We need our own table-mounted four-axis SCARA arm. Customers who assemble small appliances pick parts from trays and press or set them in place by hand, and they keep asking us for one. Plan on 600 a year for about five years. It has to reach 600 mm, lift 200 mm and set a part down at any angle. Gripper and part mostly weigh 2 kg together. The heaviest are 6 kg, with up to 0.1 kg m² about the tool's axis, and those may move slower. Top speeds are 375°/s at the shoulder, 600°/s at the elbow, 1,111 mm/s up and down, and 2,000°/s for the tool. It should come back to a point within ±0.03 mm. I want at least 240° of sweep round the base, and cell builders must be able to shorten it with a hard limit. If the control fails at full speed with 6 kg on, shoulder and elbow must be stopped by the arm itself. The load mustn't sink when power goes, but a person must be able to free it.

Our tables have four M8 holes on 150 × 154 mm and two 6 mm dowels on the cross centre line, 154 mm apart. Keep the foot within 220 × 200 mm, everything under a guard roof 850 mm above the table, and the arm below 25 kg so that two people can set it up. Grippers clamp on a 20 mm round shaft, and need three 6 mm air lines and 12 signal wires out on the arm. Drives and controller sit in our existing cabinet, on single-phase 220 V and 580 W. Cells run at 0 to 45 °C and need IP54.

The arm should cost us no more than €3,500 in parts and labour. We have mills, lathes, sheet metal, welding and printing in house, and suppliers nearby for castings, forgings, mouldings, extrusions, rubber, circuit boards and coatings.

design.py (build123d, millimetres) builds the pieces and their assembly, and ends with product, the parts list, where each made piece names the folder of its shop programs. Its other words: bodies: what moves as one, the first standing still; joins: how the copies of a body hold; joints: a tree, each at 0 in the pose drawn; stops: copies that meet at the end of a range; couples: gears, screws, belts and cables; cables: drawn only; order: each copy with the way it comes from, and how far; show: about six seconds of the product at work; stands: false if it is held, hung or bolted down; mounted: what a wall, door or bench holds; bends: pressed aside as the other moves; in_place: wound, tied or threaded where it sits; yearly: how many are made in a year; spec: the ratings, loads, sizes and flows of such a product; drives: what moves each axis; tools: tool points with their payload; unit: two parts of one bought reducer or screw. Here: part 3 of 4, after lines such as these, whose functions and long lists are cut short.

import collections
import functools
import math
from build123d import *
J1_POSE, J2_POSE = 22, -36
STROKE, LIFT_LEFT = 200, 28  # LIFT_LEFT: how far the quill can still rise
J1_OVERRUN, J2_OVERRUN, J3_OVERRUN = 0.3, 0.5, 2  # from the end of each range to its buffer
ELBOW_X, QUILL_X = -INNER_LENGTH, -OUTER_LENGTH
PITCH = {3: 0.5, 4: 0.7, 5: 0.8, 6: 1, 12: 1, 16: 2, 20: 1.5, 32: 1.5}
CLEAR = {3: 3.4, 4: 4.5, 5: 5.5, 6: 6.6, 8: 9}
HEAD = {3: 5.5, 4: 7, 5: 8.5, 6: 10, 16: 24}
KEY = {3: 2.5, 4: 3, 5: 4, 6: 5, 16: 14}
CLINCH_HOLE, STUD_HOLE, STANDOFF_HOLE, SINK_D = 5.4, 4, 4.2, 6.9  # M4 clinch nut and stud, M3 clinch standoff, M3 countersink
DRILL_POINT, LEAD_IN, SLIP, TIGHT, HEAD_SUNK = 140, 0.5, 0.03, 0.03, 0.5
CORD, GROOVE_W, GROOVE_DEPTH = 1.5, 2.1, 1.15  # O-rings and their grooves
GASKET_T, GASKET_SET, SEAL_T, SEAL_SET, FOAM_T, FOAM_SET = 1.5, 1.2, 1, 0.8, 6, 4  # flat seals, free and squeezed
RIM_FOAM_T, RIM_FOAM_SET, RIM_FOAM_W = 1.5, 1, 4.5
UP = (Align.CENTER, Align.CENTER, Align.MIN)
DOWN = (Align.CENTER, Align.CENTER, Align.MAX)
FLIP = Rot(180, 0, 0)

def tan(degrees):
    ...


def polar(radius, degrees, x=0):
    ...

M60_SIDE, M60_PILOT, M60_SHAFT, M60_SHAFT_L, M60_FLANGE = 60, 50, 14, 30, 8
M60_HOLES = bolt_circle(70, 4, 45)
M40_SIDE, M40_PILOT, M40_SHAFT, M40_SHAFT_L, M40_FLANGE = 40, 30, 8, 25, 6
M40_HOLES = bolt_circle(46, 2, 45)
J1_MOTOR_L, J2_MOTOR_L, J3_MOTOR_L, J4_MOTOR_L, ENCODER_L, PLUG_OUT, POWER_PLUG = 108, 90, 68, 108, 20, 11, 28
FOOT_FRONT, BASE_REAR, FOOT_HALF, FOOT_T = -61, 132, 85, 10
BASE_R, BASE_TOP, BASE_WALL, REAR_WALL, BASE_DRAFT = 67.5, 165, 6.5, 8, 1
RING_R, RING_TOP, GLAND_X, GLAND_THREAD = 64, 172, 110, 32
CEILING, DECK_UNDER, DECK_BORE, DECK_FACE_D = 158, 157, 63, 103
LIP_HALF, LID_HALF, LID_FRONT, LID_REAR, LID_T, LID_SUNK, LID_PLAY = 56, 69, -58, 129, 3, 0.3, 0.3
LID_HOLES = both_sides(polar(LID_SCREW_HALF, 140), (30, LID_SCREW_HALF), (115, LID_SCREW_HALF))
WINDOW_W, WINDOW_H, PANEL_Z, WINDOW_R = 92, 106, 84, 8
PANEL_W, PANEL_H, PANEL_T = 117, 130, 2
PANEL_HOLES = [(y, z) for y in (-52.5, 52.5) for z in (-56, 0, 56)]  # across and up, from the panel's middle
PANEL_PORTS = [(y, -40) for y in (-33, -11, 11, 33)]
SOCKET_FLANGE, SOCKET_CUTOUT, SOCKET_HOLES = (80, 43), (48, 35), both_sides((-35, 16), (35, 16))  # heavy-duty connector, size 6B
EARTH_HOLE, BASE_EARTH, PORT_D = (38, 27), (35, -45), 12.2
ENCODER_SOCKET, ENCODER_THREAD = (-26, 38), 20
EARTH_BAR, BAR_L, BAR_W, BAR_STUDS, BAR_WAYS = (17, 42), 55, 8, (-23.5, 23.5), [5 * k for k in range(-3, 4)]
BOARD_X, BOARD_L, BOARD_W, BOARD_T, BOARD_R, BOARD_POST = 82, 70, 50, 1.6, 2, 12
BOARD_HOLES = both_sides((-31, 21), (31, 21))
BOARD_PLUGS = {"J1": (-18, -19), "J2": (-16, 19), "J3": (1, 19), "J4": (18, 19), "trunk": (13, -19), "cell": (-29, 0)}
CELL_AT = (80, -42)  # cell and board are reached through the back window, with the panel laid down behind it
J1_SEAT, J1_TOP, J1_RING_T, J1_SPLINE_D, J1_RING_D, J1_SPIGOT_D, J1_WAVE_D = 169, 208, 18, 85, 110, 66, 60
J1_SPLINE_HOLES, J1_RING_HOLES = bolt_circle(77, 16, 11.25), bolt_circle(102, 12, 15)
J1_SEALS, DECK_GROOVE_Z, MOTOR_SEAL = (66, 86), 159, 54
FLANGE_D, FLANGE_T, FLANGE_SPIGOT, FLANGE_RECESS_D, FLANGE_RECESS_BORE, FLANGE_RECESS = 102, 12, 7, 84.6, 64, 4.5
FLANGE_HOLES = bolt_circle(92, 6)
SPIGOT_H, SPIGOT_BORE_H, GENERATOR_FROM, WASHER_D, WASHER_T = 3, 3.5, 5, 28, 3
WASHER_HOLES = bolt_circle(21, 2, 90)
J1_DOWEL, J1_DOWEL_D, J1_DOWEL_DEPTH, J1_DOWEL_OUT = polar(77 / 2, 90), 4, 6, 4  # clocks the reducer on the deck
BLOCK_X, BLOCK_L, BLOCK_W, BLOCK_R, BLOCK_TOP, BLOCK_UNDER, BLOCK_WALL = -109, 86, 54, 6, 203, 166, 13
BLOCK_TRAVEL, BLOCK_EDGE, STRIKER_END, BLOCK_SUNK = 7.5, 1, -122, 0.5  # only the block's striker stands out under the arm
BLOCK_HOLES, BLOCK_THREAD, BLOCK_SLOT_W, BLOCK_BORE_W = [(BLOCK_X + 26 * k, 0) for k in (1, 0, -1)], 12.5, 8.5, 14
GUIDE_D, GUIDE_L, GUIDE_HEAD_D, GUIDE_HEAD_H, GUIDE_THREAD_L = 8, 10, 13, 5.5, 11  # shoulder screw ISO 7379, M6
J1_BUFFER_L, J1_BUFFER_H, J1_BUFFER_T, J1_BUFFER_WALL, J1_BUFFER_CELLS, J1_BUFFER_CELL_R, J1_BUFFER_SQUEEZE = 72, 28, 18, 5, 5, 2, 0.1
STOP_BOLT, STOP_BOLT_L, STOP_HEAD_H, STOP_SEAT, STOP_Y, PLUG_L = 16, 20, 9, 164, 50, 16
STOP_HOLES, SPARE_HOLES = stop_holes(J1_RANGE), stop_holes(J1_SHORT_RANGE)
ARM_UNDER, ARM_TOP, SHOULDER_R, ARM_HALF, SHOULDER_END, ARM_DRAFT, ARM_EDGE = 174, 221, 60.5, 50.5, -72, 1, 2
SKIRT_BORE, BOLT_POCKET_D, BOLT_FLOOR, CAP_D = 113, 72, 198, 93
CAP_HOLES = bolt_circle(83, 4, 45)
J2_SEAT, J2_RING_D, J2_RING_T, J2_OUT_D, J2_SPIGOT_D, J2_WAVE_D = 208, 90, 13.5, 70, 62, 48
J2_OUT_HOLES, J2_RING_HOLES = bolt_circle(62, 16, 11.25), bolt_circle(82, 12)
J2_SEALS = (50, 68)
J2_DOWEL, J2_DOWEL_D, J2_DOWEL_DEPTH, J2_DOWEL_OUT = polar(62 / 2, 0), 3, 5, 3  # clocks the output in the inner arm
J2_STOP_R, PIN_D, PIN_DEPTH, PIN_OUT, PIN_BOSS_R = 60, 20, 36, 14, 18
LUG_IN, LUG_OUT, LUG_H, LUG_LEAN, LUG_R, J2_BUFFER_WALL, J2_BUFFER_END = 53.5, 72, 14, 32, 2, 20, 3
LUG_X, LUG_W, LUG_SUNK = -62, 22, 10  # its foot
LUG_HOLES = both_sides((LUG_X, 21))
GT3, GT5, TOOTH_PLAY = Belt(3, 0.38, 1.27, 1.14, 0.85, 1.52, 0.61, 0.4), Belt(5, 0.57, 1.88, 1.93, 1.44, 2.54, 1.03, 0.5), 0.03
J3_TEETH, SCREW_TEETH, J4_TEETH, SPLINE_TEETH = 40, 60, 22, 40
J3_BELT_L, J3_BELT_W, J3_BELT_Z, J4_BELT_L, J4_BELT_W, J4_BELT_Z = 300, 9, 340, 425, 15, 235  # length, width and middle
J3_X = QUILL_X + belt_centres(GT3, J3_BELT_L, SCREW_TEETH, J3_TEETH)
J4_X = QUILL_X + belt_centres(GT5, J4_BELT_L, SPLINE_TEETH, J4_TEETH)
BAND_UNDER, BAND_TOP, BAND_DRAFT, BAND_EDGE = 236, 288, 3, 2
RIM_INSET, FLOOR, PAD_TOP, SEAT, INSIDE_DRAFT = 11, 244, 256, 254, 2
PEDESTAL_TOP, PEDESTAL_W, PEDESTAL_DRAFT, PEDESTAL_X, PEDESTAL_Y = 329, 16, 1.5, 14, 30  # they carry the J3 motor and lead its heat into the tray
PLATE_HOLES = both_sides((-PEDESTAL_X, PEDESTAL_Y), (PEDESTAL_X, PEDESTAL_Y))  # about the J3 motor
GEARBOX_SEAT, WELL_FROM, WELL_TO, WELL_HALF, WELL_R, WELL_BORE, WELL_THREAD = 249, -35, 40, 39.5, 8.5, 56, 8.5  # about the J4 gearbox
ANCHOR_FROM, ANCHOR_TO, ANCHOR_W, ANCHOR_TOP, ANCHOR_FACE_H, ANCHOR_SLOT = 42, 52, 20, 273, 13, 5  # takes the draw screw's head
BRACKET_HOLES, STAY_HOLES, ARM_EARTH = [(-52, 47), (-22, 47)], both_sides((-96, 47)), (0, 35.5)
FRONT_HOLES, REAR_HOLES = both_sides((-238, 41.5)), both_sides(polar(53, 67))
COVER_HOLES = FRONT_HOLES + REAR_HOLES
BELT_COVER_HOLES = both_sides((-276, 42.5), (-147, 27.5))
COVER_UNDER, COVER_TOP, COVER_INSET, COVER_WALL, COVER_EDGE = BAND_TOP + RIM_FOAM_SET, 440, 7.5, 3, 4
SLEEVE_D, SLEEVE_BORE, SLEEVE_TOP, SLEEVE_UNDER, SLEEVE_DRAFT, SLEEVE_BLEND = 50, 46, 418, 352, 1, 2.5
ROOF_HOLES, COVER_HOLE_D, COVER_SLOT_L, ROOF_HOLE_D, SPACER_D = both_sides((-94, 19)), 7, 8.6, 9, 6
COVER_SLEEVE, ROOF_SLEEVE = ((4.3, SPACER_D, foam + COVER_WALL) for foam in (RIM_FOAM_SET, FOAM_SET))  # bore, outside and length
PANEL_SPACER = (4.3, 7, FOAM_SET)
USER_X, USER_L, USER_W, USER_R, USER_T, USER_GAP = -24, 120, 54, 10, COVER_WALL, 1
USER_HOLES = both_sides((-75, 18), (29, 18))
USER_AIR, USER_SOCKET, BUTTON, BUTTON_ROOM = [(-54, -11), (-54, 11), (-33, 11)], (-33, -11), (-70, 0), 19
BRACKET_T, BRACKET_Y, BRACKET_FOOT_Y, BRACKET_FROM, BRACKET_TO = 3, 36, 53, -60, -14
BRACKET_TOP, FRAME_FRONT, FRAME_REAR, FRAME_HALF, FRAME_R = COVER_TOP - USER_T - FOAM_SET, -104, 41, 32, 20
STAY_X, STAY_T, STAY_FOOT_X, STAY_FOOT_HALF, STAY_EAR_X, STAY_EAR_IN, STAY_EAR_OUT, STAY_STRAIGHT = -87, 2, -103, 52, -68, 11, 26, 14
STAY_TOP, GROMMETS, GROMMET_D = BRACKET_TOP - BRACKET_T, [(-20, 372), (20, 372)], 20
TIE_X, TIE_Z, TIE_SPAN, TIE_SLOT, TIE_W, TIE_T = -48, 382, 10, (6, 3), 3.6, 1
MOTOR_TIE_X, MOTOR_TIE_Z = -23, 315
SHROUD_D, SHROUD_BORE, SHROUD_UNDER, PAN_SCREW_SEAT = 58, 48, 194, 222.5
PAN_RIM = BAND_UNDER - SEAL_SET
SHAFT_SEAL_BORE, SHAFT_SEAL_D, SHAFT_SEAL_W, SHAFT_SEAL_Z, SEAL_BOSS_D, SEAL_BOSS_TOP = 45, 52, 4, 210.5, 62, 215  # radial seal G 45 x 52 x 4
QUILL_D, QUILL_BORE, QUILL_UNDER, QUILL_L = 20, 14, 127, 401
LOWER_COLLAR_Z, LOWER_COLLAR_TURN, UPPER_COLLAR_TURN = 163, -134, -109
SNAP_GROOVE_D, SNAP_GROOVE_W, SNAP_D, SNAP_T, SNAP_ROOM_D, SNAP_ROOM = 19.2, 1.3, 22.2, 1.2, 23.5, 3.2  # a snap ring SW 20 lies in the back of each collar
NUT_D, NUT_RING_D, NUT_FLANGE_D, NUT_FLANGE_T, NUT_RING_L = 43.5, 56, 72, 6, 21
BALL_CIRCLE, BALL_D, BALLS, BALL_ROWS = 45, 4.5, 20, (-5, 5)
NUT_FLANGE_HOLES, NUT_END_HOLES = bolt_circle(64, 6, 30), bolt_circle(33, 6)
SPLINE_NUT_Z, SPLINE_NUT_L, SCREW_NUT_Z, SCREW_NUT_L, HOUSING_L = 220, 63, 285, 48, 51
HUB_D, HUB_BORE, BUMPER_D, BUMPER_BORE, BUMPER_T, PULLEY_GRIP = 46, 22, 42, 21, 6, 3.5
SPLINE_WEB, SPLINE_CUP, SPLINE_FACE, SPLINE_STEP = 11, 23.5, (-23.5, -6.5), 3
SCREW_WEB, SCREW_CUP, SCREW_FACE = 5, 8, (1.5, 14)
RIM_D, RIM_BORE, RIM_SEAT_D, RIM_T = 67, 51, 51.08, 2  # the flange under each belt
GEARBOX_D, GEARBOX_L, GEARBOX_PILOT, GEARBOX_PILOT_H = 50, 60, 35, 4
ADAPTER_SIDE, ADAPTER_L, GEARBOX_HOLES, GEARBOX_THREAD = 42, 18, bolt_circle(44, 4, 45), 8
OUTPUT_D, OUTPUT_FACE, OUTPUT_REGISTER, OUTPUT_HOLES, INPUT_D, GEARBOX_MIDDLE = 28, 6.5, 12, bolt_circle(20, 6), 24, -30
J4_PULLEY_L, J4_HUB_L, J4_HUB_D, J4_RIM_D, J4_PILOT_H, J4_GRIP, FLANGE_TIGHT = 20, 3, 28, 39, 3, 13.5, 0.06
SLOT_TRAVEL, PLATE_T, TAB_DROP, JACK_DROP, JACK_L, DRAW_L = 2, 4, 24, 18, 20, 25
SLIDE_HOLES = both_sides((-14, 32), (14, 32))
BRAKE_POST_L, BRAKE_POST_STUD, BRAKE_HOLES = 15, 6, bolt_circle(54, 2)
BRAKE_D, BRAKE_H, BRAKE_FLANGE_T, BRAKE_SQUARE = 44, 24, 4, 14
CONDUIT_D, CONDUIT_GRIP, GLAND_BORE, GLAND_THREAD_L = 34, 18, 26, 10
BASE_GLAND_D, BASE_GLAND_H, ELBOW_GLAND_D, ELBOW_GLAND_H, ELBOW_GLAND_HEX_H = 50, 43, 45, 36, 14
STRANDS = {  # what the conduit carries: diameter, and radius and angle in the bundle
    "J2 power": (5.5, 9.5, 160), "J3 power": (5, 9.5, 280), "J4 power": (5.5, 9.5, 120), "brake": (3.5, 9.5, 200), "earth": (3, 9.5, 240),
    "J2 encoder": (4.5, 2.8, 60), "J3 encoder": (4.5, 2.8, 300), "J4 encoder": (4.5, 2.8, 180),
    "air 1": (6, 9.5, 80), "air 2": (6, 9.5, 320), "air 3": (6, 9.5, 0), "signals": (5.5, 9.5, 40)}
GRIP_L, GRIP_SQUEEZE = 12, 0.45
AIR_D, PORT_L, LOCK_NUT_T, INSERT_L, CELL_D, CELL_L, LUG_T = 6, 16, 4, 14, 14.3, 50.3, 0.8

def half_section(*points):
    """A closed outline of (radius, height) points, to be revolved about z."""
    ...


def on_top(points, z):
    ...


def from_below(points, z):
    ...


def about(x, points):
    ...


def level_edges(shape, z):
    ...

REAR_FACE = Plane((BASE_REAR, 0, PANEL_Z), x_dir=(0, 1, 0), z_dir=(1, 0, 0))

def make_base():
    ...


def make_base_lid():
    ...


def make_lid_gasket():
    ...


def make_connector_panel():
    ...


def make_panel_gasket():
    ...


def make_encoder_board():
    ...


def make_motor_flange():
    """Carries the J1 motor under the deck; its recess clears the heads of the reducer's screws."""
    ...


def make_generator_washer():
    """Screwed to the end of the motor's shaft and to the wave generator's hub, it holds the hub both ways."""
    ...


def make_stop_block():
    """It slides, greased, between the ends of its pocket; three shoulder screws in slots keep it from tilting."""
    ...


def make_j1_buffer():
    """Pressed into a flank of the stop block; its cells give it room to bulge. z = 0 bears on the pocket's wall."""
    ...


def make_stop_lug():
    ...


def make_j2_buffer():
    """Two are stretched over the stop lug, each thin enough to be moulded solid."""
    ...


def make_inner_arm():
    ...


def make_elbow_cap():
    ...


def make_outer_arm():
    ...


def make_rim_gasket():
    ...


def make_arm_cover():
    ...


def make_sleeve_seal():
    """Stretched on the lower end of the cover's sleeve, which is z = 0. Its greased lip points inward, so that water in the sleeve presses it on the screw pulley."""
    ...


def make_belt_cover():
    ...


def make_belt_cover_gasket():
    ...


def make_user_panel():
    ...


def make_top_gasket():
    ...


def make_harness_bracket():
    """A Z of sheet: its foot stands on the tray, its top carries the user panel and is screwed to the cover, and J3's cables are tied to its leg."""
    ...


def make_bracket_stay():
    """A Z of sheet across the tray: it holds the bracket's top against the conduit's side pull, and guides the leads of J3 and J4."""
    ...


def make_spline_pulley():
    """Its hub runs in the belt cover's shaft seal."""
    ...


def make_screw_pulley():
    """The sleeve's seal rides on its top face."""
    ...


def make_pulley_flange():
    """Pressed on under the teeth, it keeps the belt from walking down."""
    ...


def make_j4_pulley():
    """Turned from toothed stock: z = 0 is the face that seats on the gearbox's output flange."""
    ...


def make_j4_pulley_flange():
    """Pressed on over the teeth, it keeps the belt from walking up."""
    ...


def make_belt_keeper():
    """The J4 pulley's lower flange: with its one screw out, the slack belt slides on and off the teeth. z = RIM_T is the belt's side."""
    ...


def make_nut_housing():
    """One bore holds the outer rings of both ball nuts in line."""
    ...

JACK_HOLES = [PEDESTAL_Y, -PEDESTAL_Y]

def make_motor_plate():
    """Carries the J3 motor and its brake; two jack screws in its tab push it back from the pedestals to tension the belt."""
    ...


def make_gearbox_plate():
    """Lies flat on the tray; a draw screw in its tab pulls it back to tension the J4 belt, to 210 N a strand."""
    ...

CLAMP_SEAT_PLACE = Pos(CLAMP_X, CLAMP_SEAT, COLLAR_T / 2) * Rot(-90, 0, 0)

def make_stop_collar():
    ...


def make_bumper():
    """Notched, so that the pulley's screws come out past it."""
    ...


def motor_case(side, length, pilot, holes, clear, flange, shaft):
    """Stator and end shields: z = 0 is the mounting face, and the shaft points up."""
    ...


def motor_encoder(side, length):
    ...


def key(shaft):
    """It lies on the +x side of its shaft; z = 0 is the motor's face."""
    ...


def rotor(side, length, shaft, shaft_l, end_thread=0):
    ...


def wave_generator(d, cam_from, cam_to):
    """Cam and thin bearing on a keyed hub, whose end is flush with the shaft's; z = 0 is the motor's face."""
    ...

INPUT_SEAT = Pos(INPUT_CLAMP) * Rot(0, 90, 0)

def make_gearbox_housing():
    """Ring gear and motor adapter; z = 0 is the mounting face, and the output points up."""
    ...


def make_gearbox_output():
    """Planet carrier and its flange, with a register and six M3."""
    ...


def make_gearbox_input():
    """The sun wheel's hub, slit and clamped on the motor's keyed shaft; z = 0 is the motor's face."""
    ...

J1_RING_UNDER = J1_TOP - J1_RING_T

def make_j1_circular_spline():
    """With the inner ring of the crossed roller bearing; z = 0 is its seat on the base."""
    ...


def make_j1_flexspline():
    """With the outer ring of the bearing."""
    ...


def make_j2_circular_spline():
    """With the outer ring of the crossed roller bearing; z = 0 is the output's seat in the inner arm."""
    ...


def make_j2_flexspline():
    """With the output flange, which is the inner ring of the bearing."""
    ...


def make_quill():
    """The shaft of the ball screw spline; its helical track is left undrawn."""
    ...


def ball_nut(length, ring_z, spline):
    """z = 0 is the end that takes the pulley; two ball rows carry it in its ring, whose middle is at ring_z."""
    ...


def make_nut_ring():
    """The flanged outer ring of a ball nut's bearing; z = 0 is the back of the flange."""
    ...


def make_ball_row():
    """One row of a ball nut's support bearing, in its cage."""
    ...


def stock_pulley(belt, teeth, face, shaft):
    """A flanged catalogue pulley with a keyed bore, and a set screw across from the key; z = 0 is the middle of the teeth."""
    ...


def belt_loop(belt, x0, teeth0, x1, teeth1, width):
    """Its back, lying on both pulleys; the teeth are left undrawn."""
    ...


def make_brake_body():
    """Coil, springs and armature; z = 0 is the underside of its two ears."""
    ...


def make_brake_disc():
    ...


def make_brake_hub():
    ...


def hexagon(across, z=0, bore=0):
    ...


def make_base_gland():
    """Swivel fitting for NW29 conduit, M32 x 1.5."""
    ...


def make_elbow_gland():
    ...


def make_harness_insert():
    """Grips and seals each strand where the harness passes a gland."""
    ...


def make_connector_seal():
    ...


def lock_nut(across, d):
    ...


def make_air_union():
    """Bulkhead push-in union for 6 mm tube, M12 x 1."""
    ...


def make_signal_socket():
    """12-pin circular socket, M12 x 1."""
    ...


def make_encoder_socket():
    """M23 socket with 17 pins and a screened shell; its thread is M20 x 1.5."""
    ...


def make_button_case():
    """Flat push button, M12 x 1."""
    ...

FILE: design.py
def make_button_cap():
    with BuildPart() as cap:
        with Locations((0, 0, -4)):
            Cylinder(9 / 2, 6.5, align=UP)
        fillet(cap.edges().sort_by(Axis.Z)[-1], LEAD_IN)
    return cap.part


def make_earth_bar():
    """Seven screw terminals, one to a wire; the wires come in from +y."""
    with BuildPart() as bar:
        Box(BAR_L, BAR_W, BAR_W, align=UP)
        with Locations(*[(x, 0) for x in BAR_STUDS]):
            Hole(CLEAR[4] / 2)
        with Locations(*[(x, 0, BAR_W) for x in BAR_WAYS]):
            Cylinder(2, 2, align=UP)
        with Locations(*[Pos(x, 0, BAR_W / 2) * Rot(90, 0, 0) for x in BAR_WAYS]):
            Cylinder(3.5 / 2, BAR_W, mode=Mode.SUBTRACT)
    return bar.part


def make_grommet():
    """z = 0 is the middle of its groove."""
    bore, groove, lip = GROMMET_D / 2 - 2, GROMMET_D / 2, GROMMET_D / 2 + 2
    with BuildPart() as grommet:
        half = [(bore, STAY_T / 2 + 1.5), (lip, STAY_T / 2 + 1.5), (lip, STAY_T / 2), (groove, STAY_T / 2)]
        revolve(half_section(*half, *[(r, -z) for r, z in reversed(half)]), Axis.Z)
    return grommet.part


def make_base_connector():
    """Heavy-duty bulkhead housing, size 6B; an empty row of its insert parts the twelve phases from the brakes' five pins."""
    with BuildPart() as connector:
        with BuildSketch():
            RectangleRounded(*SOCKET_FLANGE, 5)
        extrude(amount=4)
        with BuildSketch():
            RectangleRounded(60, 43, 6)
        extrude(amount=28)
        with BuildSketch(Plane.XY.offset(28)):
            RectangleRounded(52, 36, 3)
        extrude(amount=-8, mode=Mode.SUBTRACT)
        Box(44, 27, INSERT_L, align=DOWN)
        with Locations(*[(x, y, 20) for x in (-15, -9, -3, 9) for y in (-9, -3, 3, 9)], (15, 9, 20)):
            Cylinder(0.8, 6, align=UP)
        with Locations(*SOCKET_HOLES):
            Hole(CLEAR[4] / 2)
    return connector.part


def make_cell():
    with BuildPart() as cell:
        Cylinder(CELL_D / 2, 49.1, align=UP)
        Cylinder(2.55, CELL_L, align=UP)
    return cell.part


def make_cell_clip():
    with BuildPart() as clip:
        with BuildSketch(Plane.YZ):
            with Locations((0, CELL_D / 2 + 2)):
                Circle(CELL_D / 2 + 1.2)
            Rectangle(20, 2, align=(Align.CENTER, Align.MIN))
            with Locations((0, CELL_D / 2 + 2)):
                Circle(CELL_D / 2, mode=Mode.SUBTRACT)
                Rectangle(13, CELL_D, align=(Align.CENTER, Align.MIN), mode=Mode.SUBTRACT)
        extrude(amount=10, both=True)
    return clip.part


def make_earth_lug():
    with BuildPart() as lug:
        with BuildSketch():
            Circle(4)
            Rectangle(14, 4, align=(Align.MIN, Align.CENTER))
            Circle(2.15, mode=Mode.SUBTRACT)
        extrude(amount=LUG_T)
        with Locations((12, 0, 0)):
            Box(4, 4, 6, align=UP)
    return lug.part


def make_cable_tie():
    """Round J3's two cables and through the bracket's leg; z = 0 is its middle."""
    with BuildPart() as tie:
        with BuildSketch(Plane.YZ):
            with Locations((BRACKET_Y + BRACKET_T - 4, 0)):
                RectangleRounded(8 + 2 * TIE_T, TIE_SPAN + 2 * TIE_T, TIE_T)
                Rectangle(8, TIE_SPAN, mode=Mode.SUBTRACT)
        extrude(amount=TIE_W / 2, both=True)
    return tie.part

def make_motor_tie():
    """Round the J2 motor and its power cable; z = 0 is its middle."""
    d = STRANDS["J2 power"][0]
    with BuildSketch() as held:
        RectangleRounded(M60_SIDE, M60_SIDE, 4)
        with Locations((MOTOR_TIE_X, -(M60_SIDE + d) / 2)):
            Circle(d / 2)
        make_hull()
    with BuildPart() as tie:
        with BuildSketch():
            offset(held.sketch, TIE_T, mode=Mode.ADD)
            add(held.sketch, mode=Mode.SUBTRACT)
        extrude(amount=TIE_W / 2, both=True)
    return tie.part


# ======== Standard parts


@functools.cache
def screw(d, length, head="cap"):
    """ISO 4762 cap, ISO 7380 button, ISO 10642 countersunk or ISO 4026 set screw."""
    r, tip = d / 2, 0.12 * d
    shank = [(0, -length), (r - tip, -length), (r, tip - length)]
    top, key = {"cap": (d, KEY[d]), "button": (0.55 * d, KEY[d] - 0.5), "sunk": (0, KEY[d] - 0.5), "set": (0, d / 2)}[head]
    with BuildPart() as body:
        if head == "button":
            with BuildSketch(Plane.XZ):
                with BuildLine():
                    Polyline((0.39 * d, top), (0, top), *shank, (r, 0), (0.95 * d, 0), (0.95 * d, 0.08 * d))
                    RadiusArc((0.95 * d, 0.08 * d), (0.39 * d, top), -1.1 * d)
                make_face()
            revolve(axis=Axis.Z)
        else:
            rim = HEAD[d] / 2
            crown = {"cap": [(r, 0), (rim, 0), (rim, 0.9 * d), (0.9 * rim, d)], "sunk": [(r, -0.62 * d), (1.12 * d, 0)], "set": [(r, 0)]}[head]
            revolve(half_section(*shank, *crown, (0, top)), Axis.Z)
        extrude(hexagon(key, top), -(0.55 if head == "cap" else 0.42) * d, mode=Mode.SUBTRACT)
    return body.part


@functools.cache
def hex_nut():
    """ISO 4032 M4."""
    with BuildPart() as nut:
        extrude(hexagon(7, bore=4), 3.2)
    return nut.part


@functools.cache
def stud(length):
    with BuildPart() as pin:
        Cylinder(STUD_HOLE / 2, length, align=UP)
        chamfer(pin.edges().sort_by(Axis.Z)[-1], 0.45)
    return pin.part


@functools.cache
def tube(bore, outside, length):
    """A washer, bush, standoff or bearing ring, standing on z = 0."""
    with BuildPart() as ring:
        Cylinder(outside / 2, length, align=UP)
        Hole(bore / 2)
    return ring.part


@functools.cache
def dowel(d, length):
    with BuildPart() as pin:
        Cylinder(d / 2, length, align=UP)
        chamfer(pin.edges().filter_by(GeomType.CIRCLE), d / 10)
    return pin.part


def make_brake_post():
    """A male and female hexagon spacer, M4."""
    with BuildPart() as post:
        extrude(hexagon(7), BRAKE_POST_L)
        Cylinder(4 / 2, BRAKE_POST_STUD, align=DOWN)
        with Locations((0, 0, BRAKE_POST_L)):
            Cylinder(4 / 2, 10, align=DOWN, mode=Mode.SUBTRACT)
    return post.part


def o_ring(bore):
    with BuildPart() as ring:
        Torus((bore + CORD) / 2, CORD / 2)
    return ring.part


def make_clinch_nut():
    with BuildPart() as nut:
        Cylinder(7.9 / 2, 2, align=UP)
        Cylinder(CLINCH_HOLE / 2, 0.9, align=DOWN)
        Hole(4 / 2)
    return nut.part


def make_snap_ring():
    with BuildPart() as ring:
        with BuildSketch():
            Circle(SNAP_D / 2)
            Circle(SNAP_GROOVE_D / 2, mode=Mode.SUBTRACT)
            Rectangle(SNAP_D, 2.5, align=(Align.MIN, Align.CENTER), mode=Mode.SUBTRACT)
        extrude(amount=SNAP_T)
    return ring.part


def make_stop_bolt():
    """DIN 7984: its low head lets the arm pass over it."""
    with BuildPart() as bolt:
        Cylinder(HEAD[STOP_BOLT] / 2, STOP_HEAD_H, align=UP)
        Cylinder(STOP_BOLT / 2, STOP_BOLT_L, align=DOWN)
        chamfer(bolt.edges().sort_by(Axis.Z)[0], 1.5)
        fillet(bolt.edges().sort_by(Axis.Z)[-1], 0.6)
        extrude(hexagon(12, STOP_HEAD_H), -5.5, mode=Mode.SUBTRACT)
    return bolt.part


def make_shoulder_screw():
    """ISO 7379: it tightens on its shoulder, at z = 0."""
    with BuildPart() as body:
        Cylinder(6 / 2, GUIDE_THREAD_L, align=DOWN)
        Cylinder(GUIDE_D / 2, GUIDE_L, align=UP)
        with Locations((0, 0, GUIDE_L)):
            Cylinder(GUIDE_HEAD_D / 2, GUIDE_HEAD_H, align=UP)
        chamfer(level_edges(body, -GUIDE_THREAD_L) + level_edges(body, GUIDE_L + GUIDE_HEAD_H), 0.7)
        extrude(hexagon(4, GUIDE_L + GUIDE_HEAD_H), -3.3, mode=Mode.SUBTRACT)
    return body.part


def make_shaft_seal():
    """Its lip points down, toward what it keeps out."""
    lip, rim, top = SHAFT_SEAL_BORE / 2 - 0.2, SHAFT_SEAL_D / 2 + 0.1, SHAFT_SEAL_W
    with BuildPart() as seal:
        revolve(half_section((rim - 1, 0), (rim, 0), (rim, top), (lip + 1.2, top), (lip, 1.2), (lip + 0.7, 0.6), (lip + 1.8, top - 1), (rim - 1, top - 1)), Axis.Z)
    return seal.part


# ======== Where things stand

INNER = Rot(0, 0, J1_POSE)
ELBOW = INNER * Pos(ELBOW_X, 0, 0)
OUTER = ELBOW * Rot(0, 0, J2_POSE)
NOSE = OUTER * Pos(QUILL_X, 0, 0)
J1_MOTOR = Pos(0, 0, DECK_UNDER - FLANGE_T)
J2_MOTOR = OUTER * Pos(0, 0, SEAT) * Rot(0, 0, -90) * FLIP
J3_PLATE = OUTER * Pos(J3_X, 0, PEDESTAL_TOP)
J4_PLATE = OUTER * Pos(J4_X, 0, GEARBOX_SEAT)
GEARBOX = J4_PLATE * Pos(0, 0, PLATE_T) * Rot(0, 0, -90) * FLIP
J4_MOTOR = GEARBOX * Pos(0, 0, -GEARBOX_L)
J3_PULLEY = OUTER * Pos(J3_X, 0, J3_BELT_Z)
J4_PULLEY = GEARBOX * Pos(0, 0, OUTPUT_FACE)
KEEPER = J4_PULLEY * Pos(0, 0, J4_PULLEY_L + RIM_T) * FLIP
BRAKE = J3_PLATE * Pos(0, 0, PLATE_T + BRAKE_POST_L)
BRAKE_HUB = J3_PULLEY * Pos(0, 0, J3_BELT_W / 2 + 2)
JACK_TIP = PEDESTAL_X + PEDESTAL_W / 2 - (PEDESTAL_TOP + PLATE_T - JACK_DROP - 1.5 - PAD_TOP) * tan(PEDESTAL_DRAFT)
BLOCK, LUG = INNER * Pos(0, 0, BLOCK_TOP) * FLIP, OUTER * Pos(0, 0, BAND_UNDER + LUG_SUNK) * FLIP
J1_BUFFERS = [INNER * Pos(BLOCK_X, 0, ARM_UNDER + J1_BUFFER_H / 2) * Rot(turn, 0, 0) * Pos(0, 0, -BLOCK_W / 2 - BLOCK_TRAVEL) for turn in (90, -90)]
SPLINE_PULLEY = NOSE * Pos(0, 0, SPLINE_NUT_Z) * FLIP
SCREW_PULLEY = NOSE * Pos(0, 0, SCREW_NUT_Z + SCREW_NUT_L)
SCREW_RING_TOP = SEAT + 2 * NUT_FLANGE_T + HOUSING_L
COLLARS = [NOSE * Pos(0, 0, LOWER_COLLAR_Z) * Rot(0, 0, LOWER_COLLAR_TURN), NOSE * Pos(0, 0, QUILL_UNDER + QUILL_L) * Rot(0, 0, UPPER_COLLAR_TURN) * FLIP]
PANEL = REAR_FACE.location * Pos(0, 0, GASKET_SET)
USER, EAR_TOP = OUTER * Pos(0, 0, COVER_TOP - USER_T), COVER_UNDER + COVER_WALL
LID_TOP, BOARD_Z = LID_SUNK + LID_T, LID_SUNK + BOARD_POST
EARTHS, BAR = [Pos(*BASE_EARTH, CEILING) * FLIP, OUTER * Pos(*ARM_EARTH, SEAT)], PANEL * Pos(*EARTH_BAR, 0) * FLIP
SPAN = ELBOW.position - Vector(GLAND_X, 0, 0)
ALONG_SPAN, SIDEWAYS = Rot(0, 0, math.degrees(math.atan2(SPAN.Y, SPAN.X))), Rot(0, 90, 0)
SEAL_LIFT, WASHER_M4, WIDE_WASHER, TOOTHED_WASHER = GROOVE_DEPTH / 2, (4.3, 9, 0.8), (4.3, 12, 1), (4.3, 8, 0.5)


def squeezed(free, gap):
    """A flat seal is drawn at its free thickness, sunk alike into both faces."""
    return Pos(0, 0, (gap - free) / 2)


def set_screw_at(place, z, shaft, length):
    """Its tip is on the shaft, across from the key; it only keeps the hub from sliding."""
    return place * Pos(-shaft / 2 - length, 0, z) * Rot(0, -90, 0)


if __name__ == "__main__":
    washer, bumper, collar, ring, snap_ring, flange = make_generator_washer(), make_bumper(), make_stop_collar(), make_nut_ring(), make_snap_ring(), make_pulley_flange()
    stop_bolt, j2_buffer, grommet, brake_post = make_stop_bolt(), make_j2_buffer(), make_grommet(), make_brake_post()
    union, socket, port_nut, clinch_nut, balls = make_air_union(), make_signal_socket(), lock_nut(17, 12), make_clinch_nut(), make_ball_row()
    shoulder_screw, j1_buffer = make_shoulder_screw(), make_j1_buffer()
    insert, lug, gasket_set, seal_set = make_harness_insert(), make_earth_lug(), squeezed(GASKET_T, GASKET_SET), squeezed(SEAL_T, SEAL_SET)
    assembly = Compound(children=[
        # base and J1 drive
        Location() * make_base(),  # Base-1
        Pos(0, 0, J1_SEAT) * make_j1_circular_spline(),  # J1 circular spline-1
        Pos(0, 0, J1_SEAT + SEAL_LIFT) * o_ring(J1_SEALS[0]),  # J1 base O-ring-1
        *[at * screw(4, 20) for at in from_below(J1_SPLINE_HOLES, DECK_UNDER)],  # J1 spline screw, thread lock
        Pos(*J1_DOWEL, J1_SEAT - J1_DOWEL_DEPTH) * dowel(J1_DOWEL_D, J1_DOWEL_DEPTH + J1_DOWEL_OUT),  # J1 dowel-1
        *[at * stop_bolt for at in on_top(STOP_HOLES, STOP_SEAT)],  # Stop bolt, thread lock
        *[at * screw(STOP_BOLT, PLUG_L, "set") for at in on_top(SPARE_HOLES, STOP_SEAT)],  # Stop hole plug, thread lock
        J1_MOTOR * make_motor_flange(),  # Motor flange-1
        Pos(0, 0, DECK_GROOVE_Z + GROOVE_W / 2) * o_ring(DECK_BORE),  # J1 flange O-ring-1
        J1_MOTOR * Pos(0, 0, SEAL_LIFT) * o_ring(MOTOR_SEAL),  # J1 motor O-ring-1
        *[J1_MOTOR * at * screw(5, 25) for at in from_below(FLANGE_HOLES, 0)],  # Flange screw, thread lock
        J1_MOTOR * motor_case(M60_SIDE, J1_MOTOR_L, M60_PILOT, M60_HOLES, CLEAR[5], M60_FLANGE, M60_SHAFT),  # J1 motor stator-1
        J1_MOTOR * motor_encoder(M60_SIDE, J1_MOTOR_L),  # J1 encoder-1
        J1_MOTOR * rotor(M60_SIDE, J1_MOTOR_L, M60_SHAFT, M60_SHAFT_L, 5),  # J1 motor rotor-1
        *[J1_MOTOR * at * screw(5, 16) for at in from_below(M60_HOLES, -M60_FLANGE)],  # J1 motor screw
        J1_MOTOR * wave_generator(J1_WAVE_D, 26, 38),  # J1 wave generator-1
        *[motor * key(M60_SHAFT) for motor in (J1_MOTOR, J2_MOTOR)],  # Key
        *[motor * Pos(0, 0, M60_SHAFT_L) * washer for motor in (J1_MOTOR, J2_MOTOR)],  # Generator washer
        *[motor * Pos(0, 0, M60_SHAFT_L + WASHER_T) * screw(5, 12) for motor in (J1_MOTOR, J2_MOTOR)],  # Generator screw, thread lock
        *[motor * at * screw(3, 8) for motor in (J1_MOTOR, J2_MOTOR) for at in on_top(WASHER_HOLES, M60_SHAFT_L + WASHER_T)],  # Hub screw, thread lock
        *[at * seal_set * tube(GLAND_THREAD, 40, SEAL_T) for at in (Pos(GLAND_X, 0, BASE_TOP), USER * Pos(0, 0, USER_T))],  # Gland seal
        Pos(GLAND_X, 0, BASE_TOP + SEAL_SET) * make_base_gland(),  # Base gland-1
        Pos(GLAND_X, 0, BASE_TOP + GRIP_L) * ALONG_SPAN * insert,  # Harness insert-1
        Pos(ELBOW.position) * Pos(0, 0, COVER_TOP + GRIP_L) * ALONG_SPAN * Rot(0, 180, 0) * insert,  # Harness insert-2
        # connector panel
        REAR_FACE.location * gasket_set * make_panel_gasket(),  # Panel gasket-1
        PANEL * make_connector_panel(),  # Connector panel-1
        *[PANEL * at * screw(4, 10, "button") for at in on_top(PANEL_HOLES, PANEL_T)],  # Panel screw, thread lock
        *[PANEL * at * clinch_nut for at in from_below(SOCKET_HOLES + [EARTH_HOLE], 0)],  # Panel clinch nut
        PANEL * Pos(0, 0, PANEL_T) * seal_set * make_connector_seal(),  # Connector seal-1
        PANEL * Pos(0, 0, PANEL_T + SEAL_SET) * make_base_connector(),  # Base connector-1
        *[PANEL * at * screw(4, 10, "button") for at in on_top(SOCKET_HOLES, PANEL_T + SEAL_SET + 4)],  # Connector screw, thread lock
        *[PANEL * at * seal_set * tube(12, 16, SEAL_T) for at in on_top(PANEL_PORTS, PANEL_T)],  # Base port seal
        *[PANEL * at * union for at in on_top(PANEL_PORTS[:3], PANEL_T + SEAL_SET)],  # Base air union
        PANEL * Pos(*PANEL_PORTS[3], PANEL_T + SEAL_SET) * socket,  # Base signal socket-1
        *[PANEL * at * port_nut for at in on_top(PANEL_PORTS, 0)],  # Base port nut
        PANEL * Pos(*ENCODER_SOCKET, PANEL_T) * seal_set * tube(ENCODER_THREAD, 25, SEAL_T),  # Encoder socket seal-1
        PANEL * Pos(*ENCODER_SOCKET, PANEL_T + SEAL_SET) * make_encoder_socket(),  # Encoder socket-1
        PANEL * Pos(*ENCODER_SOCKET, 0) * lock_nut(24, ENCODER_THREAD),  # Encoder socket nut-1
        # earth points of the base and the outer arm, one outside for the user, and the bar on the panel
        *[at * tube(*TOOTHED_WASHER) for at in EARTHS + [PANEL * Pos(*EARTH_HOLE, PANEL_T)] + [BAR * Pos(x, 0, BAR_W) for x in BAR_STUDS]],  # Earth lock washer
        *[at * Pos(0, 0, TOOTHED_WASHER[2]) * lug for at in EARTHS],  # Earth lug
        *[at * Pos(0, 0, TOOTHED_WASHER[2] + LUG_T) * screw(4, 8) for at in EARTHS],  # Earth screw
        BAR * make_earth_bar(),  # Earth bar-1
        *[BAR * Pos(x, 0, -PANEL_T) * stud(16) for x in BAR_STUDS],  # Earth stud
        *[BAR * Pos(x, 0, BAR_W + TOOTHED_WASHER[2]) * hex_nut() for x in BAR_STUDS],  # Earth nut
        PANEL * Pos(*EARTH_HOLE, PANEL_T + TOOTHED_WASHER[2]) * screw(4, 6, "button"),  # Outside earth screw-1
        # lid, board and cell
        Pos(0, 0, LID_SUNK) * make_base_lid(),  # Base lid-1
        Pos(0, 0, LID_TOP) * gasket_set * make_lid_gasket(),  # Lid gasket-1
        *[at * screw(3, 10, "sunk") for at in from_below(LID_HOLES, LID_SUNK)],  # Lid screw, thread lock
        *[at * tube(3, STANDOFF_HOLE, BOARD_POST) for at in on_top(about(BOARD_X, BOARD_HOLES), LID_SUNK)],  # Board standoff
        Pos(BOARD_X, 0, BOARD_Z) * make_encoder_board(),  # Encoder board-1
        *[at * screw(3, 6, "button") for at in on_top(about(BOARD_X, BOARD_HOLES), BOARD_Z + BOARD_T)],  # Board screw
        Pos(*CELL_AT, LID_TOP) * make_cell_clip(),  # Cell clip-1
        Pos(*CELL_AT, LID_TOP) * Pos(CELL_L / 2, 0, CELL_D / 2 + 2) * Rot(0, -90, 0) * make_cell(),  # Encoder cell-1
        # inner arm
        INNER * make_inner_arm(),  # Inner arm-1
        INNER * Pos(0, 0, J1_SEAT) * make_j1_flexspline(),  # J1 flexspline-1
        INNER * Pos(0, 0, J1_TOP - SEAL_LIFT) * o_ring(J1_SEALS[1]),  # J1 arm O-ring-1
        *[INNER * at * screw(4, 25) for at in from_below(J1_RING_HOLES, J1_RING_UNDER)],  # J1 ring screw, thread lock
        BLOCK * make_stop_block(),  # Stop block-1
        *[BLOCK * at * shoulder_screw for at in on_top(BLOCK_HOLES, 0)],  # Stop block screw, thread lock
        *[at * j1_buffer for at in J1_BUFFERS],  # J1 stop buffer
        ELBOW * Pos(*J2_DOWEL, J2_SEAT - J2_DOWEL_DEPTH) * dowel(J2_DOWEL_D, J2_DOWEL_DEPTH + J2_DOWEL_OUT),  # J2 dowel-1
        ELBOW * Pos(0, 0, J2_SEAT) * make_j2_flexspline(),  # J2 flexspline-1
        ELBOW * Pos(0, 0, J2_SEAT + SEAL_LIFT) * o_ring(J2_SEALS[0]),  # J2 output O-ring-1
        *[ELBOW * at * screw(3, 16) for at in from_below(J2_OUT_HOLES, BOLT_FLOOR)],  # J2 output screw, thread lock
        ELBOW * Pos(0, 0, ARM_UNDER + LID_SUNK) * make_elbow_cap(),  # Elbow cap-1
        *[ELBOW * at * screw(3, 8, "sunk") for at in from_below(CAP_HOLES, ARM_UNDER + LID_SUNK)],  # Cap screw
        ELBOW * Pos(J2_STOP_R, 0, ARM_TOP - PIN_DEPTH) * dowel(PIN_D, PIN_DEPTH + PIN_OUT),  # J2 stop pin-1
        # outer arm and J2 drive
        OUTER * make_outer_arm(),  # Outer arm-1
        OUTER * Pos(0, 0, J2_SEAT) * make_j2_circular_spline(),  # J2 circular spline-1
        OUTER * Pos(0, 0, BAND_UNDER - SEAL_LIFT) * o_ring(J2_SEALS[1]),  # J2 body O-ring-1
        *[OUTER * at * screw(3, 16) for at in from_below(J2_RING_HOLES, BAND_UNDER - J2_RING_T + 3.5)],  # J2 ring screw, thread lock
        LUG * make_stop_lug(),  # Stop lug-1
        *[LUG * at * screw(5, 16) for at in on_top(LUG_HOLES, LUG_SUNK - 5 - HEAD_SUNK)],  # Stop lug screw, thread lock
        *[LUG * Pos(0, 0, LUG_SUNK + z) * j2_buffer for z in (0, LUG_H / 2)],  # J2 stop buffer
        J2_MOTOR * Pos(0, 0, SEAL_LIFT) * o_ring(MOTOR_SEAL),  # J2 motor O-ring-1
        J2_MOTOR * motor_case(M60_SIDE, J2_MOTOR_L, M60_PILOT, M60_HOLES, CLEAR[5], M60_FLANGE, M60_SHAFT),  # J2 motor stator-1
        J2_MOTOR * motor_encoder(M60_SIDE, J2_MOTOR_L),  # J2 encoder-1
        J2_MOTOR * rotor(M60_SIDE, J2_MOTOR_L, M60_SHAFT, M60_SHAFT_L, 5),  # J2 motor rotor-1
        *[J2_MOTOR * at * screw(5, 16) for at in from_below(M60_HOLES, -M60_FLANGE)],  # J2 motor screw
        J2_MOTOR * wave_generator(J2_WAVE_D, 15.5, 23),  # J2 wave generator-1
        # quill and its nuts
        NOSE * Pos(0, 0, QUILL_UNDER) * make_quill(),  # Quill-1
        *[at * collar for at in COLLARS],  # Stop collar
        *[at * CLAMP_SEAT_PLACE * screw(4, 20) for at in COLLARS],  # Collar screw, thread lock
        *[at * Pos(0, 0, SNAP_ROOM - SNAP_T) * snap_ring for at in COLLARS],  # Snap ring
        NOSE * Pos(0, 0, SEAT) * ring,  # Spline nut ring-1
        NOSE * Pos(0, 0, SPLINE_NUT_Z) * ball_nut(SPLINE_NUT_L, SEAT + NUT_RING_L / 2 - SPLINE_NUT_Z, True),  # Spline nut-1
        *[NOSE * Pos(0, 0, SEAT + NUT_RING_L / 2 + z) * balls for z in BALL_ROWS],  # Spline nut bearing
        *[NOSE * Pos(0, 0, SCREW_RING_TOP - NUT_RING_L / 2 + z) * balls for z in BALL_ROWS],  # Screw nut bearing
        NOSE * Pos(0, 0, SEAT + NUT_FLANGE_T) * make_nut_housing(),  # Nut housing-1
        NOSE * Pos(0, 0, SCREW_RING_TOP) * FLIP * ring,  # Screw nut ring-1
        SCREW_PULLEY * FLIP * ball_nut(SCREW_NUT_L, SCREW_NUT_Z + SCREW_NUT_L - SCREW_RING_TOP + NUT_RING_L / 2, False),  # Screw nut-1
        *[NOSE * at * screw(4, 70) for at in on_top(NUT_FLANGE_HOLES, SCREW_RING_TOP)],  # Housing screw
        SPLINE_PULLEY * make_spline_pulley(),  # Spline pulley-1
        SCREW_PULLEY * make_screw_pulley(),  # Screw pulley-1
        *[NOSE * Pos(0, 0, z - RIM_T) * flange for z in (SPLINE_NUT_Z - SPLINE_FACE[1], SCREW_NUT_Z + SCREW_NUT_L + SCREW_FACE[0])],  # Pulley flange
        *[SPLINE_PULLEY * at * screw(4, 10) for at in on_top(NUT_END_HOLES, PULLEY_GRIP)],  # Spline pulley screw, thread lock
        *[SCREW_PULLEY * at * screw(4, 10) for at in on_top(NUT_END_HOLES, PULLEY_GRIP)],  # Screw pulley screw, thread lock
        SPLINE_PULLEY * Pos(0, 0, SPLINE_WEB) * bumper,  # Bumper-1
        SCREW_PULLEY * Pos(0, 0, SCREW_WEB) * bumper,  # Bumper-2
        # J4 drive
        J4_PLATE * make_gearbox_plate(),  # Gearbox plate-1
        *[J4_PLATE * at * tube(*WASHER_M4) for at in on_top(SLIDE_HOLES, PLATE_T)],  # J4 plate washer
        *[J4_PLATE * at * screw(4, 12) for at in on_top(SLIDE_HOLES, PLATE_T + WASHER_M4[2])],  # J4 plate screw
        J4_PLATE * Pos(ANCHOR_TO, 0, JACK_DROP) * SIDEWAYS * tube(*WASHER_M4),  # Draw washer-1
        J4_PLATE * Pos(ANCHOR_TO + WASHER_M4[2], 0, JACK_DROP) * SIDEWAYS * screw(4, DRAW_L),  # Draw screw, thread lock-1
        GEARBOX * make_gearbox_housing(),  # J4 gearbox housing-1
        GEARBOX * make_gearbox_output(),  # J4 gearbox output-1
        J4_MOTOR * make_gearbox_input(),  # J4 gearbox input-1
        *[GEARBOX * at * screw(4, 10, "button") for at in on_top(GEARBOX_HOLES, PLATE_T)],  # Gearbox screw, thread lock
        J4_MOTOR * INPUT_SEAT * screw(3, 10),  # Input clamp screw, thread lock-1
        J4_PULLEY * make_j4_pulley(),  # J4 pulley-1
        J4_PULLEY * Pos(0, 0, J4_HUB_L - RIM_T) * make_j4_pulley_flange(),  # J4 pulley flange-1
        *[J4_PULLEY * at * screw(3, 20) for at in on_top(OUTPUT_HOLES, J4_GRIP)],  # J4 pulley screw, thread lock
        KEEPER * make_belt_keeper(),  # Belt keeper-1
        KEEPER * FLIP * screw(4, 12, "sunk"),  # Keeper screw, thread lock-1
        OUTER * Pos(0, 0, J4_BELT_Z) * belt_loop(GT5, QUILL_X, SPLINE_TEETH, J4_X, J4_TEETH, J4_BELT_W),  # J4 belt-1
        J4_MOTOR * motor_case(M40_SIDE, J4_MOTOR_L, M40_PILOT, M40_HOLES, CLEAR[4], M40_FLANGE, M40_SHAFT),  # J4 motor stator-1
        J4_MOTOR * motor_encoder(M40_SIDE, J4_MOTOR_L),  # J4 encoder-1
        J4_MOTOR * rotor(M40_SIDE, J4_MOTOR_L, M40_SHAFT, M40_SHAFT_L),  # J4 motor rotor-1
        *[J4_MOTOR * at * screw(4, 12) for at in from_below(M40_HOLES, -M40_FLANGE)],  # J4 motor screw
        *[motor * key(M40_SHAFT) for motor in (J3_PLATE, J4_MOTOR)],  # Small key
        # J3 drive
        J3_PLATE * make_motor_plate(),  # Motor plate-1
        *[J3_PLATE * at * tube(*WASHER_M4) for at in on_top(PLATE_HOLES, PLATE_T)],  # J3 plate washer
        *[J3_PLATE * at * screw(4, 12) for at in on_top(PLATE_HOLES, PLATE_T + WASHER_M4[2])],  # J3 plate screw

        *[J3_PLATE * Pos(JACK_TIP + JACK_L, y, PLATE_T - JACK_DROP) * SIDEWAYS * screw(4, JACK_L) for y in JACK_HOLES],  # Jack screw, thread lock
        J3_PLATE * motor_case(M40_SIDE, J3_MOTOR_L, M40_PILOT, M40_HOLES, CLEAR[4], M40_FLANGE, M40_SHAFT),  # J3 motor stator-1
        J3_PLATE * motor_encoder(M40_SIDE, J3_MOTOR_L),  # J3 encoder-1
        J3_PLATE * rotor(M40_SIDE, J3_MOTOR_L, M40_SHAFT, M40_SHAFT_L),  # J3 motor rotor-1
        *[J3_PLATE * at * screw(4, 10) for at in from_below(M40_HOLES, -M40_FLANGE)],  # J3 motor screw
        J3_PULLEY * stock_pulley(GT3, J3_TEETH, J3_BELT_W + 2, M40_SHAFT),  # J3 motor pulley-1
        set_screw_at(J3_PULLEY, 0, M40_SHAFT, 10) * screw(4, 10, "set"),  # J3 pulley set screw, thread lock-1
        OUTER * Pos(0, 0, J3_BELT_Z) * belt_loop(GT3, QUILL_X, SCREW_TEETH, J3_X, J3_TEETH, J3_BELT_W),  # J3 belt-1
        *[J3_PLATE * at * brake_post for at in on_top(BRAKE_HOLES, PLATE_T)],  # Brake post
        BRAKE * make_brake_body(),  # J3 brake-1
        BRAKE * make_brake_disc(),  # Brake disc-1
        BRAKE_HUB * make_brake_hub(),  # Brake hub-1
        set_screw_at(BRAKE_HUB, 3.5, M40_SHAFT, 3) * screw(3, 3, "set"),  # Hub set screw, thread lock-1
        *[BRAKE * at * screw(4, 10) for at in on_top(BRAKE_HOLES, BRAKE_FLANGE_T)],  # Brake screw
        # covers and user panel
        OUTER * make_belt_cover(),  # Belt cover-1
        OUTER * Pos(0, 0, PAN_RIM) * seal_set * make_belt_cover_gasket(),  # Belt cover gasket-1
        NOSE * Pos(0, 0, SHAFT_SEAL_Z) * make_shaft_seal(),  # Shaft seal-1
        *[OUTER * at * screw(3, 20) for at in from_below(BELT_COVER_HOLES, PAN_SCREW_SEAT)],  # Belt cover screw
        OUTER * make_bracket_stay(),  # Bracket stay-1
        *[OUTER * at * clinch_nut for at in from_below(USER_HOLES[:2], STAY_TOP - STAY_T)],  # Stay clinch nut
        *[OUTER * Pos(STAY_X + STAY_T / 2, y, z) * SIDEWAYS * grommet for y, z in GROMMETS],  # Grommet
        OUTER * make_harness_bracket(),  # Harness bracket-1
        *[OUTER * at * clinch_nut for at in from_below(USER_HOLES[2:] + ROOF_HOLES, BRACKET_TOP - BRACKET_T)],  # Bracket clinch nut
        *[OUTER * at * screw(4, 10) for at in on_top(BRACKET_HOLES, BAND_TOP + BRACKET_T) + on_top(STAY_HOLES, BAND_TOP + STAY_T)],  # Bracket screw, thread lock
        OUTER * Pos(TIE_X, 0, TIE_Z) * make_cable_tie(),  # Cable tie-1
        OUTER * Pos(0, 0, MOTOR_TIE_Z) * make_motor_tie(),  # Long cable tie-1
        OUTER * Pos(0, 0, BRACKET_TOP) * squeezed(FOAM_T, FOAM_SET) * make_top_gasket(),  # Top gasket-1
        OUTER * Pos(0, 0, BAND_TOP) * squeezed(RIM_FOAM_T, RIM_FOAM_SET) * make_rim_gasket(),  # Rim gasket-1
        *[OUTER * at * tube(*PANEL_SPACER) for at in on_top(USER_HOLES, BRACKET_TOP)],  # Panel spacer
        OUTER * make_arm_cover(),  # Arm cover-1
        NOSE * Pos(0, 0, SLEEVE_UNDER) * make_sleeve_seal(),  # Sleeve seal-1
        *[OUTER * at * tube(*COVER_SLEEVE) for at in on_top(COVER_HOLES, BAND_TOP)],  # Cover sleeve
        *[OUTER * at * tube(*ROOF_SLEEVE) for at in on_top(ROOF_HOLES, BRACKET_TOP)],  # Roof sleeve
        *[OUTER * at * tube(*WASHER_M4) for at in on_top(FRONT_HOLES, EAR_TOP)],  # Cover washer
        *[OUTER * at * tube(*WIDE_WASHER) for at in on_top(REAR_HOLES, EAR_TOP) + on_top(ROOF_HOLES, COVER_TOP)],  # Wide cover washer
        *[OUTER * at * screw(4, 12, "button") for at in on_top(FRONT_HOLES, EAR_TOP + WASHER_M4[2]) + on_top(REAR_HOLES, EAR_TOP + WIDE_WASHER[2])],  # Cover screw
        *[OUTER * at * screw(4, 16, "button") for at in on_top(ROOF_HOLES, COVER_TOP + WIDE_WASHER[2])],  # Roof screw
        USER * make_user_panel(),  # User panel-1
        *[USER * at * screw(4, 16, "button") for at in on_top(USER_HOLES, USER_T)],  # User panel screw
        USER * Pos(*BUTTON, USER_T) * seal_set * tube(12, 14, SEAL_T),  # Button seal-1
        USER * Pos(*BUTTON, USER_T + SEAL_SET) * make_button_case(),  # Brake release switch-1
        USER * Pos(*BUTTON, USER_T + SEAL_SET) * make_button_cap(),  # Brake release button-1
        USER * Pos(*BUTTON, 0) * lock_nut(14, 12),  # Button nut-1
        *[USER * at * seal_set * tube(12, 16, SEAL_T) for at in on_top(USER_AIR + [USER_SOCKET], USER_T)],  # Arm port seal
        *[USER * at * union for at in on_top(USER_AIR, USER_T + SEAL_SET)],  # Arm air union
        USER * Pos(*USER_SOCKET, USER_T + SEAL_SET) * socket,  # Arm signal socket-1
        *[USER * at * port_nut for at in on_top(USER_AIR + [USER_SOCKET], 0)],  # Arm port nut
        USER * Pos(0, 0, USER_T + SEAL_SET) * make_elbow_gland(),  # Elbow gland-1
        USER * lock_nut(36, GLAND_THREAD),  # Gland nut-1
    ])


# ======== Cables

Z, X, Y = (0, 0, 1), (1, 0, 0), (0, 1, 0)
MINUS_Z, MINUS_X, MINUS_Y = (0, 0, -1), (-1, 0, 0), (0, -1, 0)
# The conduit stands free between its glands; its arch is taken to swing with the inner arm
ARCH = [("base", 0, 480, 0), ("inner arm", 0.12, 646, 36), ("inner arm", 0.49, 733, 90), ("inner arm", 0.875, 644, 147)]  # body, share of the span, height, turn from upright
TERMINAL_X, PORT_X = (BASE_REAR + GASKET_SET + PANEL_T + SEAL_SET - length for length in (INSERT_L, PORT_L))
PORT_Z = COVER_TOP + SEAL_SET - PORT_L
# Every lead of the connector panel lies in a service loop, so that the panel can be laid down 150 mm behind the base with all of them on
LOOPS = {
    "J1 power": [(57, 11, 55), (52, -50, 65), (98, -28, 109)], "J2 power": [(64, -37, 72), (47, -29, 119), (104, -9, 129)],
    "J3 power": [(59, 16, 74), (40, 23, 115), (90, 11, 132)], "J4 power": [(65, -3, 70), (55, -38, 107), (108, -20, 125)],
    "brake": [(75, 47, 88), (45, 32, 119), (94, 15, 129)], "earth": [(110, 37, 93), (59, 52, 104), (91, 21, 131)],
    "base earth": [(113, -31, 90), (80, -52, 40), (32, -52, 76)], "trunk": [(56, -38, 137), (31, -41, 92), (78, -27, 56)],
    "air 1": [(57, -46, 42), (42, -47, 82), (85, -25, 116)], "air 2": [(53, -21, 36), (36, -10, 77), (80, -1, 110)],
    "air 3": [(61, 13, 33), (36, 13, 72), (75, -1, 117)], "signals": [(66, 49, 38), (52, 47, 78), (88, 9, 103)]}


def rounded(vector):
    return [round(v, 2) for v in vector]


def in_base(*steps):
    return [["base", rounded(at), rounded(Vector(way).normalized())] for at, way in steps]


def in_arm(*steps):
    return [["outer arm", rounded((OUTER * Pos(at)).position), rounded(Vector(way).normalized().rotate(Axis.Z, J1_POSE + J2_POSE))] for at, way in steps]


def conduit(radius, angle, start=BASE_TOP - GLAND_THREAD_L, end=PORT_Z):
    """The way of one strand through both glands and the arch, at that place in the bundle."""
    along, up, (inward, aside) = SPAN.normalized(), Vector(Z), polar(radius, angle)
    stations = [("base", 0, start, 0), ("base", 0, BASE_TOP + BASE_GLAND_H + 10, 0), *ARCH, ("outer arm", 1, COVER_TOP + ELBOW_GLAND_H + 8, 180), ("outer arm", 1, end, 180)]
    way = []
    for body, share, z, turn in stations:
        c, s = polar(1, turn)
        at = Vector(GLAND_X, 0, z) + SPAN * share + (along * c - up * s) * inward + up.cross(along) * aside
        way.append([body, rounded(at), rounded(up * c + along * s)])
    return way


def service_loop(name, start, way, end):
    """From a terminal on the connector panel round the lead's loop, which it leaves toward the end."""
    points = [Vector(at) for at in (start, *LOOPS[name], end)]
    return in_base((start, way), *[(at, after - before) for before, at, after in zip(points, points[1:], points[2:])])


def from_connector(y, z):
    return (TERMINAL_X, y, z), MINUS_X


def from_port(k):
    return (PORT_X, PANEL_PORTS[k][0], PANEL_Z + PANEL_PORTS[k][1]), MINUS_X


def board_plug(name):
    return BOARD_X + BOARD_PLUGS[name][0], BOARD_PLUGS[name][1], BOARD_Z + BOARD_T + 6


def from_board(name):
    x, y, z = board_plug(name)
    return in_base(((x, y, z), Z), ((x, y, 70), Z))


def to_port(x, y):
    """Down from the gland, and in a loop up to a port of the user panel."""
    return in_arm((((x + 9) / 2, y * 0.7, PORT_Z + (x - 9) / 2), (-1, y / 60, 0)), ((x, y, PORT_Z), Z))


def to_earth(k, body):
    """Into the barrel of an earth lug."""
    return [[body, rounded((EARTHS[k] * Pos(12, 0, TOOTHED_WASHER[2] + 6)).position), rounded(turned_by(EARTHS[k], MINUS_Z))]]


def bar_way(k):
    """The mouth of one terminal, under the earth bar."""
    return (BAR * Pos(BAR_WAYS[k], BAR_W / 2, BAR_W / 2)).position


def from_bar(k):
    return bar_way(k), MINUS_Z


def at_tie(name, rise):
    return (TIE_X, BRACKET_Y - STRANDS[name][0] / 2, TIE_Z + rise), (-1, 0, -0.1)


def at_grommet(k, aside, rise):
    return (STAY_X + STAY_T / 2, GROMMETS[k][0] + aside, GROMMETS[k][1] + rise), MINUS_X


def to_j3_plug(z):
    """Between the gearbox and the pedestal, into a plug of the J3 motor."""
    return ((J3_X + M40_PLUG + 19, 41, z), MINUS_X), ((J3_X + M40_PLUG + 1, 23, z), MINUS_Y), ((J3_X + M40_PLUG + 1, 7, z), MINUS_Y)


def cable(d, finish, through):
    return {"d": d, "finish": finish, "through": through}


def strand(name, finish, before, after):
    d, radius, angle = STRANDS[name]
    return cable(d, finish, before + conduit(radius, angle) + after)


def panel_strand(name, finish, terminal, after):
    """A strand that begins on the connector panel."""
    gland = conduit(*STRANDS[name][1:])[0][1]
    return strand(name, finish, service_loop(name, *terminal, gland), after)


def panel_lead(name, d, finish, terminal, end):
    """A lead from the connector panel that stays in the base."""
    return cable(d, finish, service_loop(name, *terminal, end[0][1]) + end)


J1_FACE, J3_FACE, J4_FACE = DECK_UNDER - FLANGE_T, PEDESTAL_TOP, GEARBOX_SEAT + PLATE_T + GEARBOX_L
M60_PLUG, M40_PLUG = (M60_SIDE + PLUG_OUT) / 2, (M40_SIDE + PLUG_OUT) / 2


# ======== Helpers for the lists below


def copies(name, count, first=1):
    return [f"{name}-{k}" for k in range(first, first + count)]


def one(*names):
    return [f"{name}-1" for name in names]


def made(folder, material, finish, **more):
    return {"folder": folder, "material": material, "finish": finish, **more}


def bought(name, material, finish, grams, **more):
    return {"bought": name, "material": material, "finish": finish, "grams": grams, **more}


def thread(male, d, start, end):
    return {"male": male, "d": d, "pitch": PITCH[d], "from": list(start), "to": list(end)}


def threads(points, d, z0, z1):
    return [thread(False, d, (x, y, z0), (x, y, z1)) for x, y in points]


def grub_hole(d, z, shaft, reach):
    return [thread(False, d, (-reach, 0, z), (-shaft / 2, 0, z))]


def put(names, way=Z, travel=40):
    return {"put": names, "from": rounded(way), "travel": travel}


def turned_by(place, way):
    return (place * Pos(way)).position - place.position


def hinge(name, on, moves, place, z, **more):
    return {"name": name, "type": "hinge", "on": on, "moves": moves, "at": rounded((place * Pos(0, 0, z)).position), "axis": list(Z), **more}


def servo_steps(joint, k, place):
    """Key, wave generator, washer and screws go on the shaft of a 60 mm motor."""
    out = turned_by(place, Z)
    return [put([f"Key-{k}"], turned_by(place, X), 10), put(one(f"{joint} wave generator"), out), put([f"Generator washer-{k}"], out, 20),
            put([f"Generator screw, thread lock-{k}"] + copies("Hub screw, thread lock", 2, 2 * k - 1), out, 25)]


def earth_steps(k, way, travel):
    return [put([f"{name}-{k}"], way, travel) for name in ("Earth lock washer", "Earth lug", "Earth screw")]


def motor(joint):
    return one(f"{joint} motor stator", f"{joint} motor rotor", f"{joint} encoder")


REARWARD = turned_by(OUTER, X)
QUILL_LOWEST, QUILL_HIGHEST = LIFT_LEFT - STROKE - J3_OVERRUN, LIFT_LEFT + J3_OVERRUN
J1_SERVO = "AC servo motor 400 W 220 V, 60 mm flange, 1.27 N m rated, 5000 rpm, oil seal, multi-turn absolute encoder"
J2_SERVO = "AC servo motor 200 W 220 V, 60 mm flange, 0.64 N m rated, 5000 rpm, oil seal, multi-turn absolute encoder"
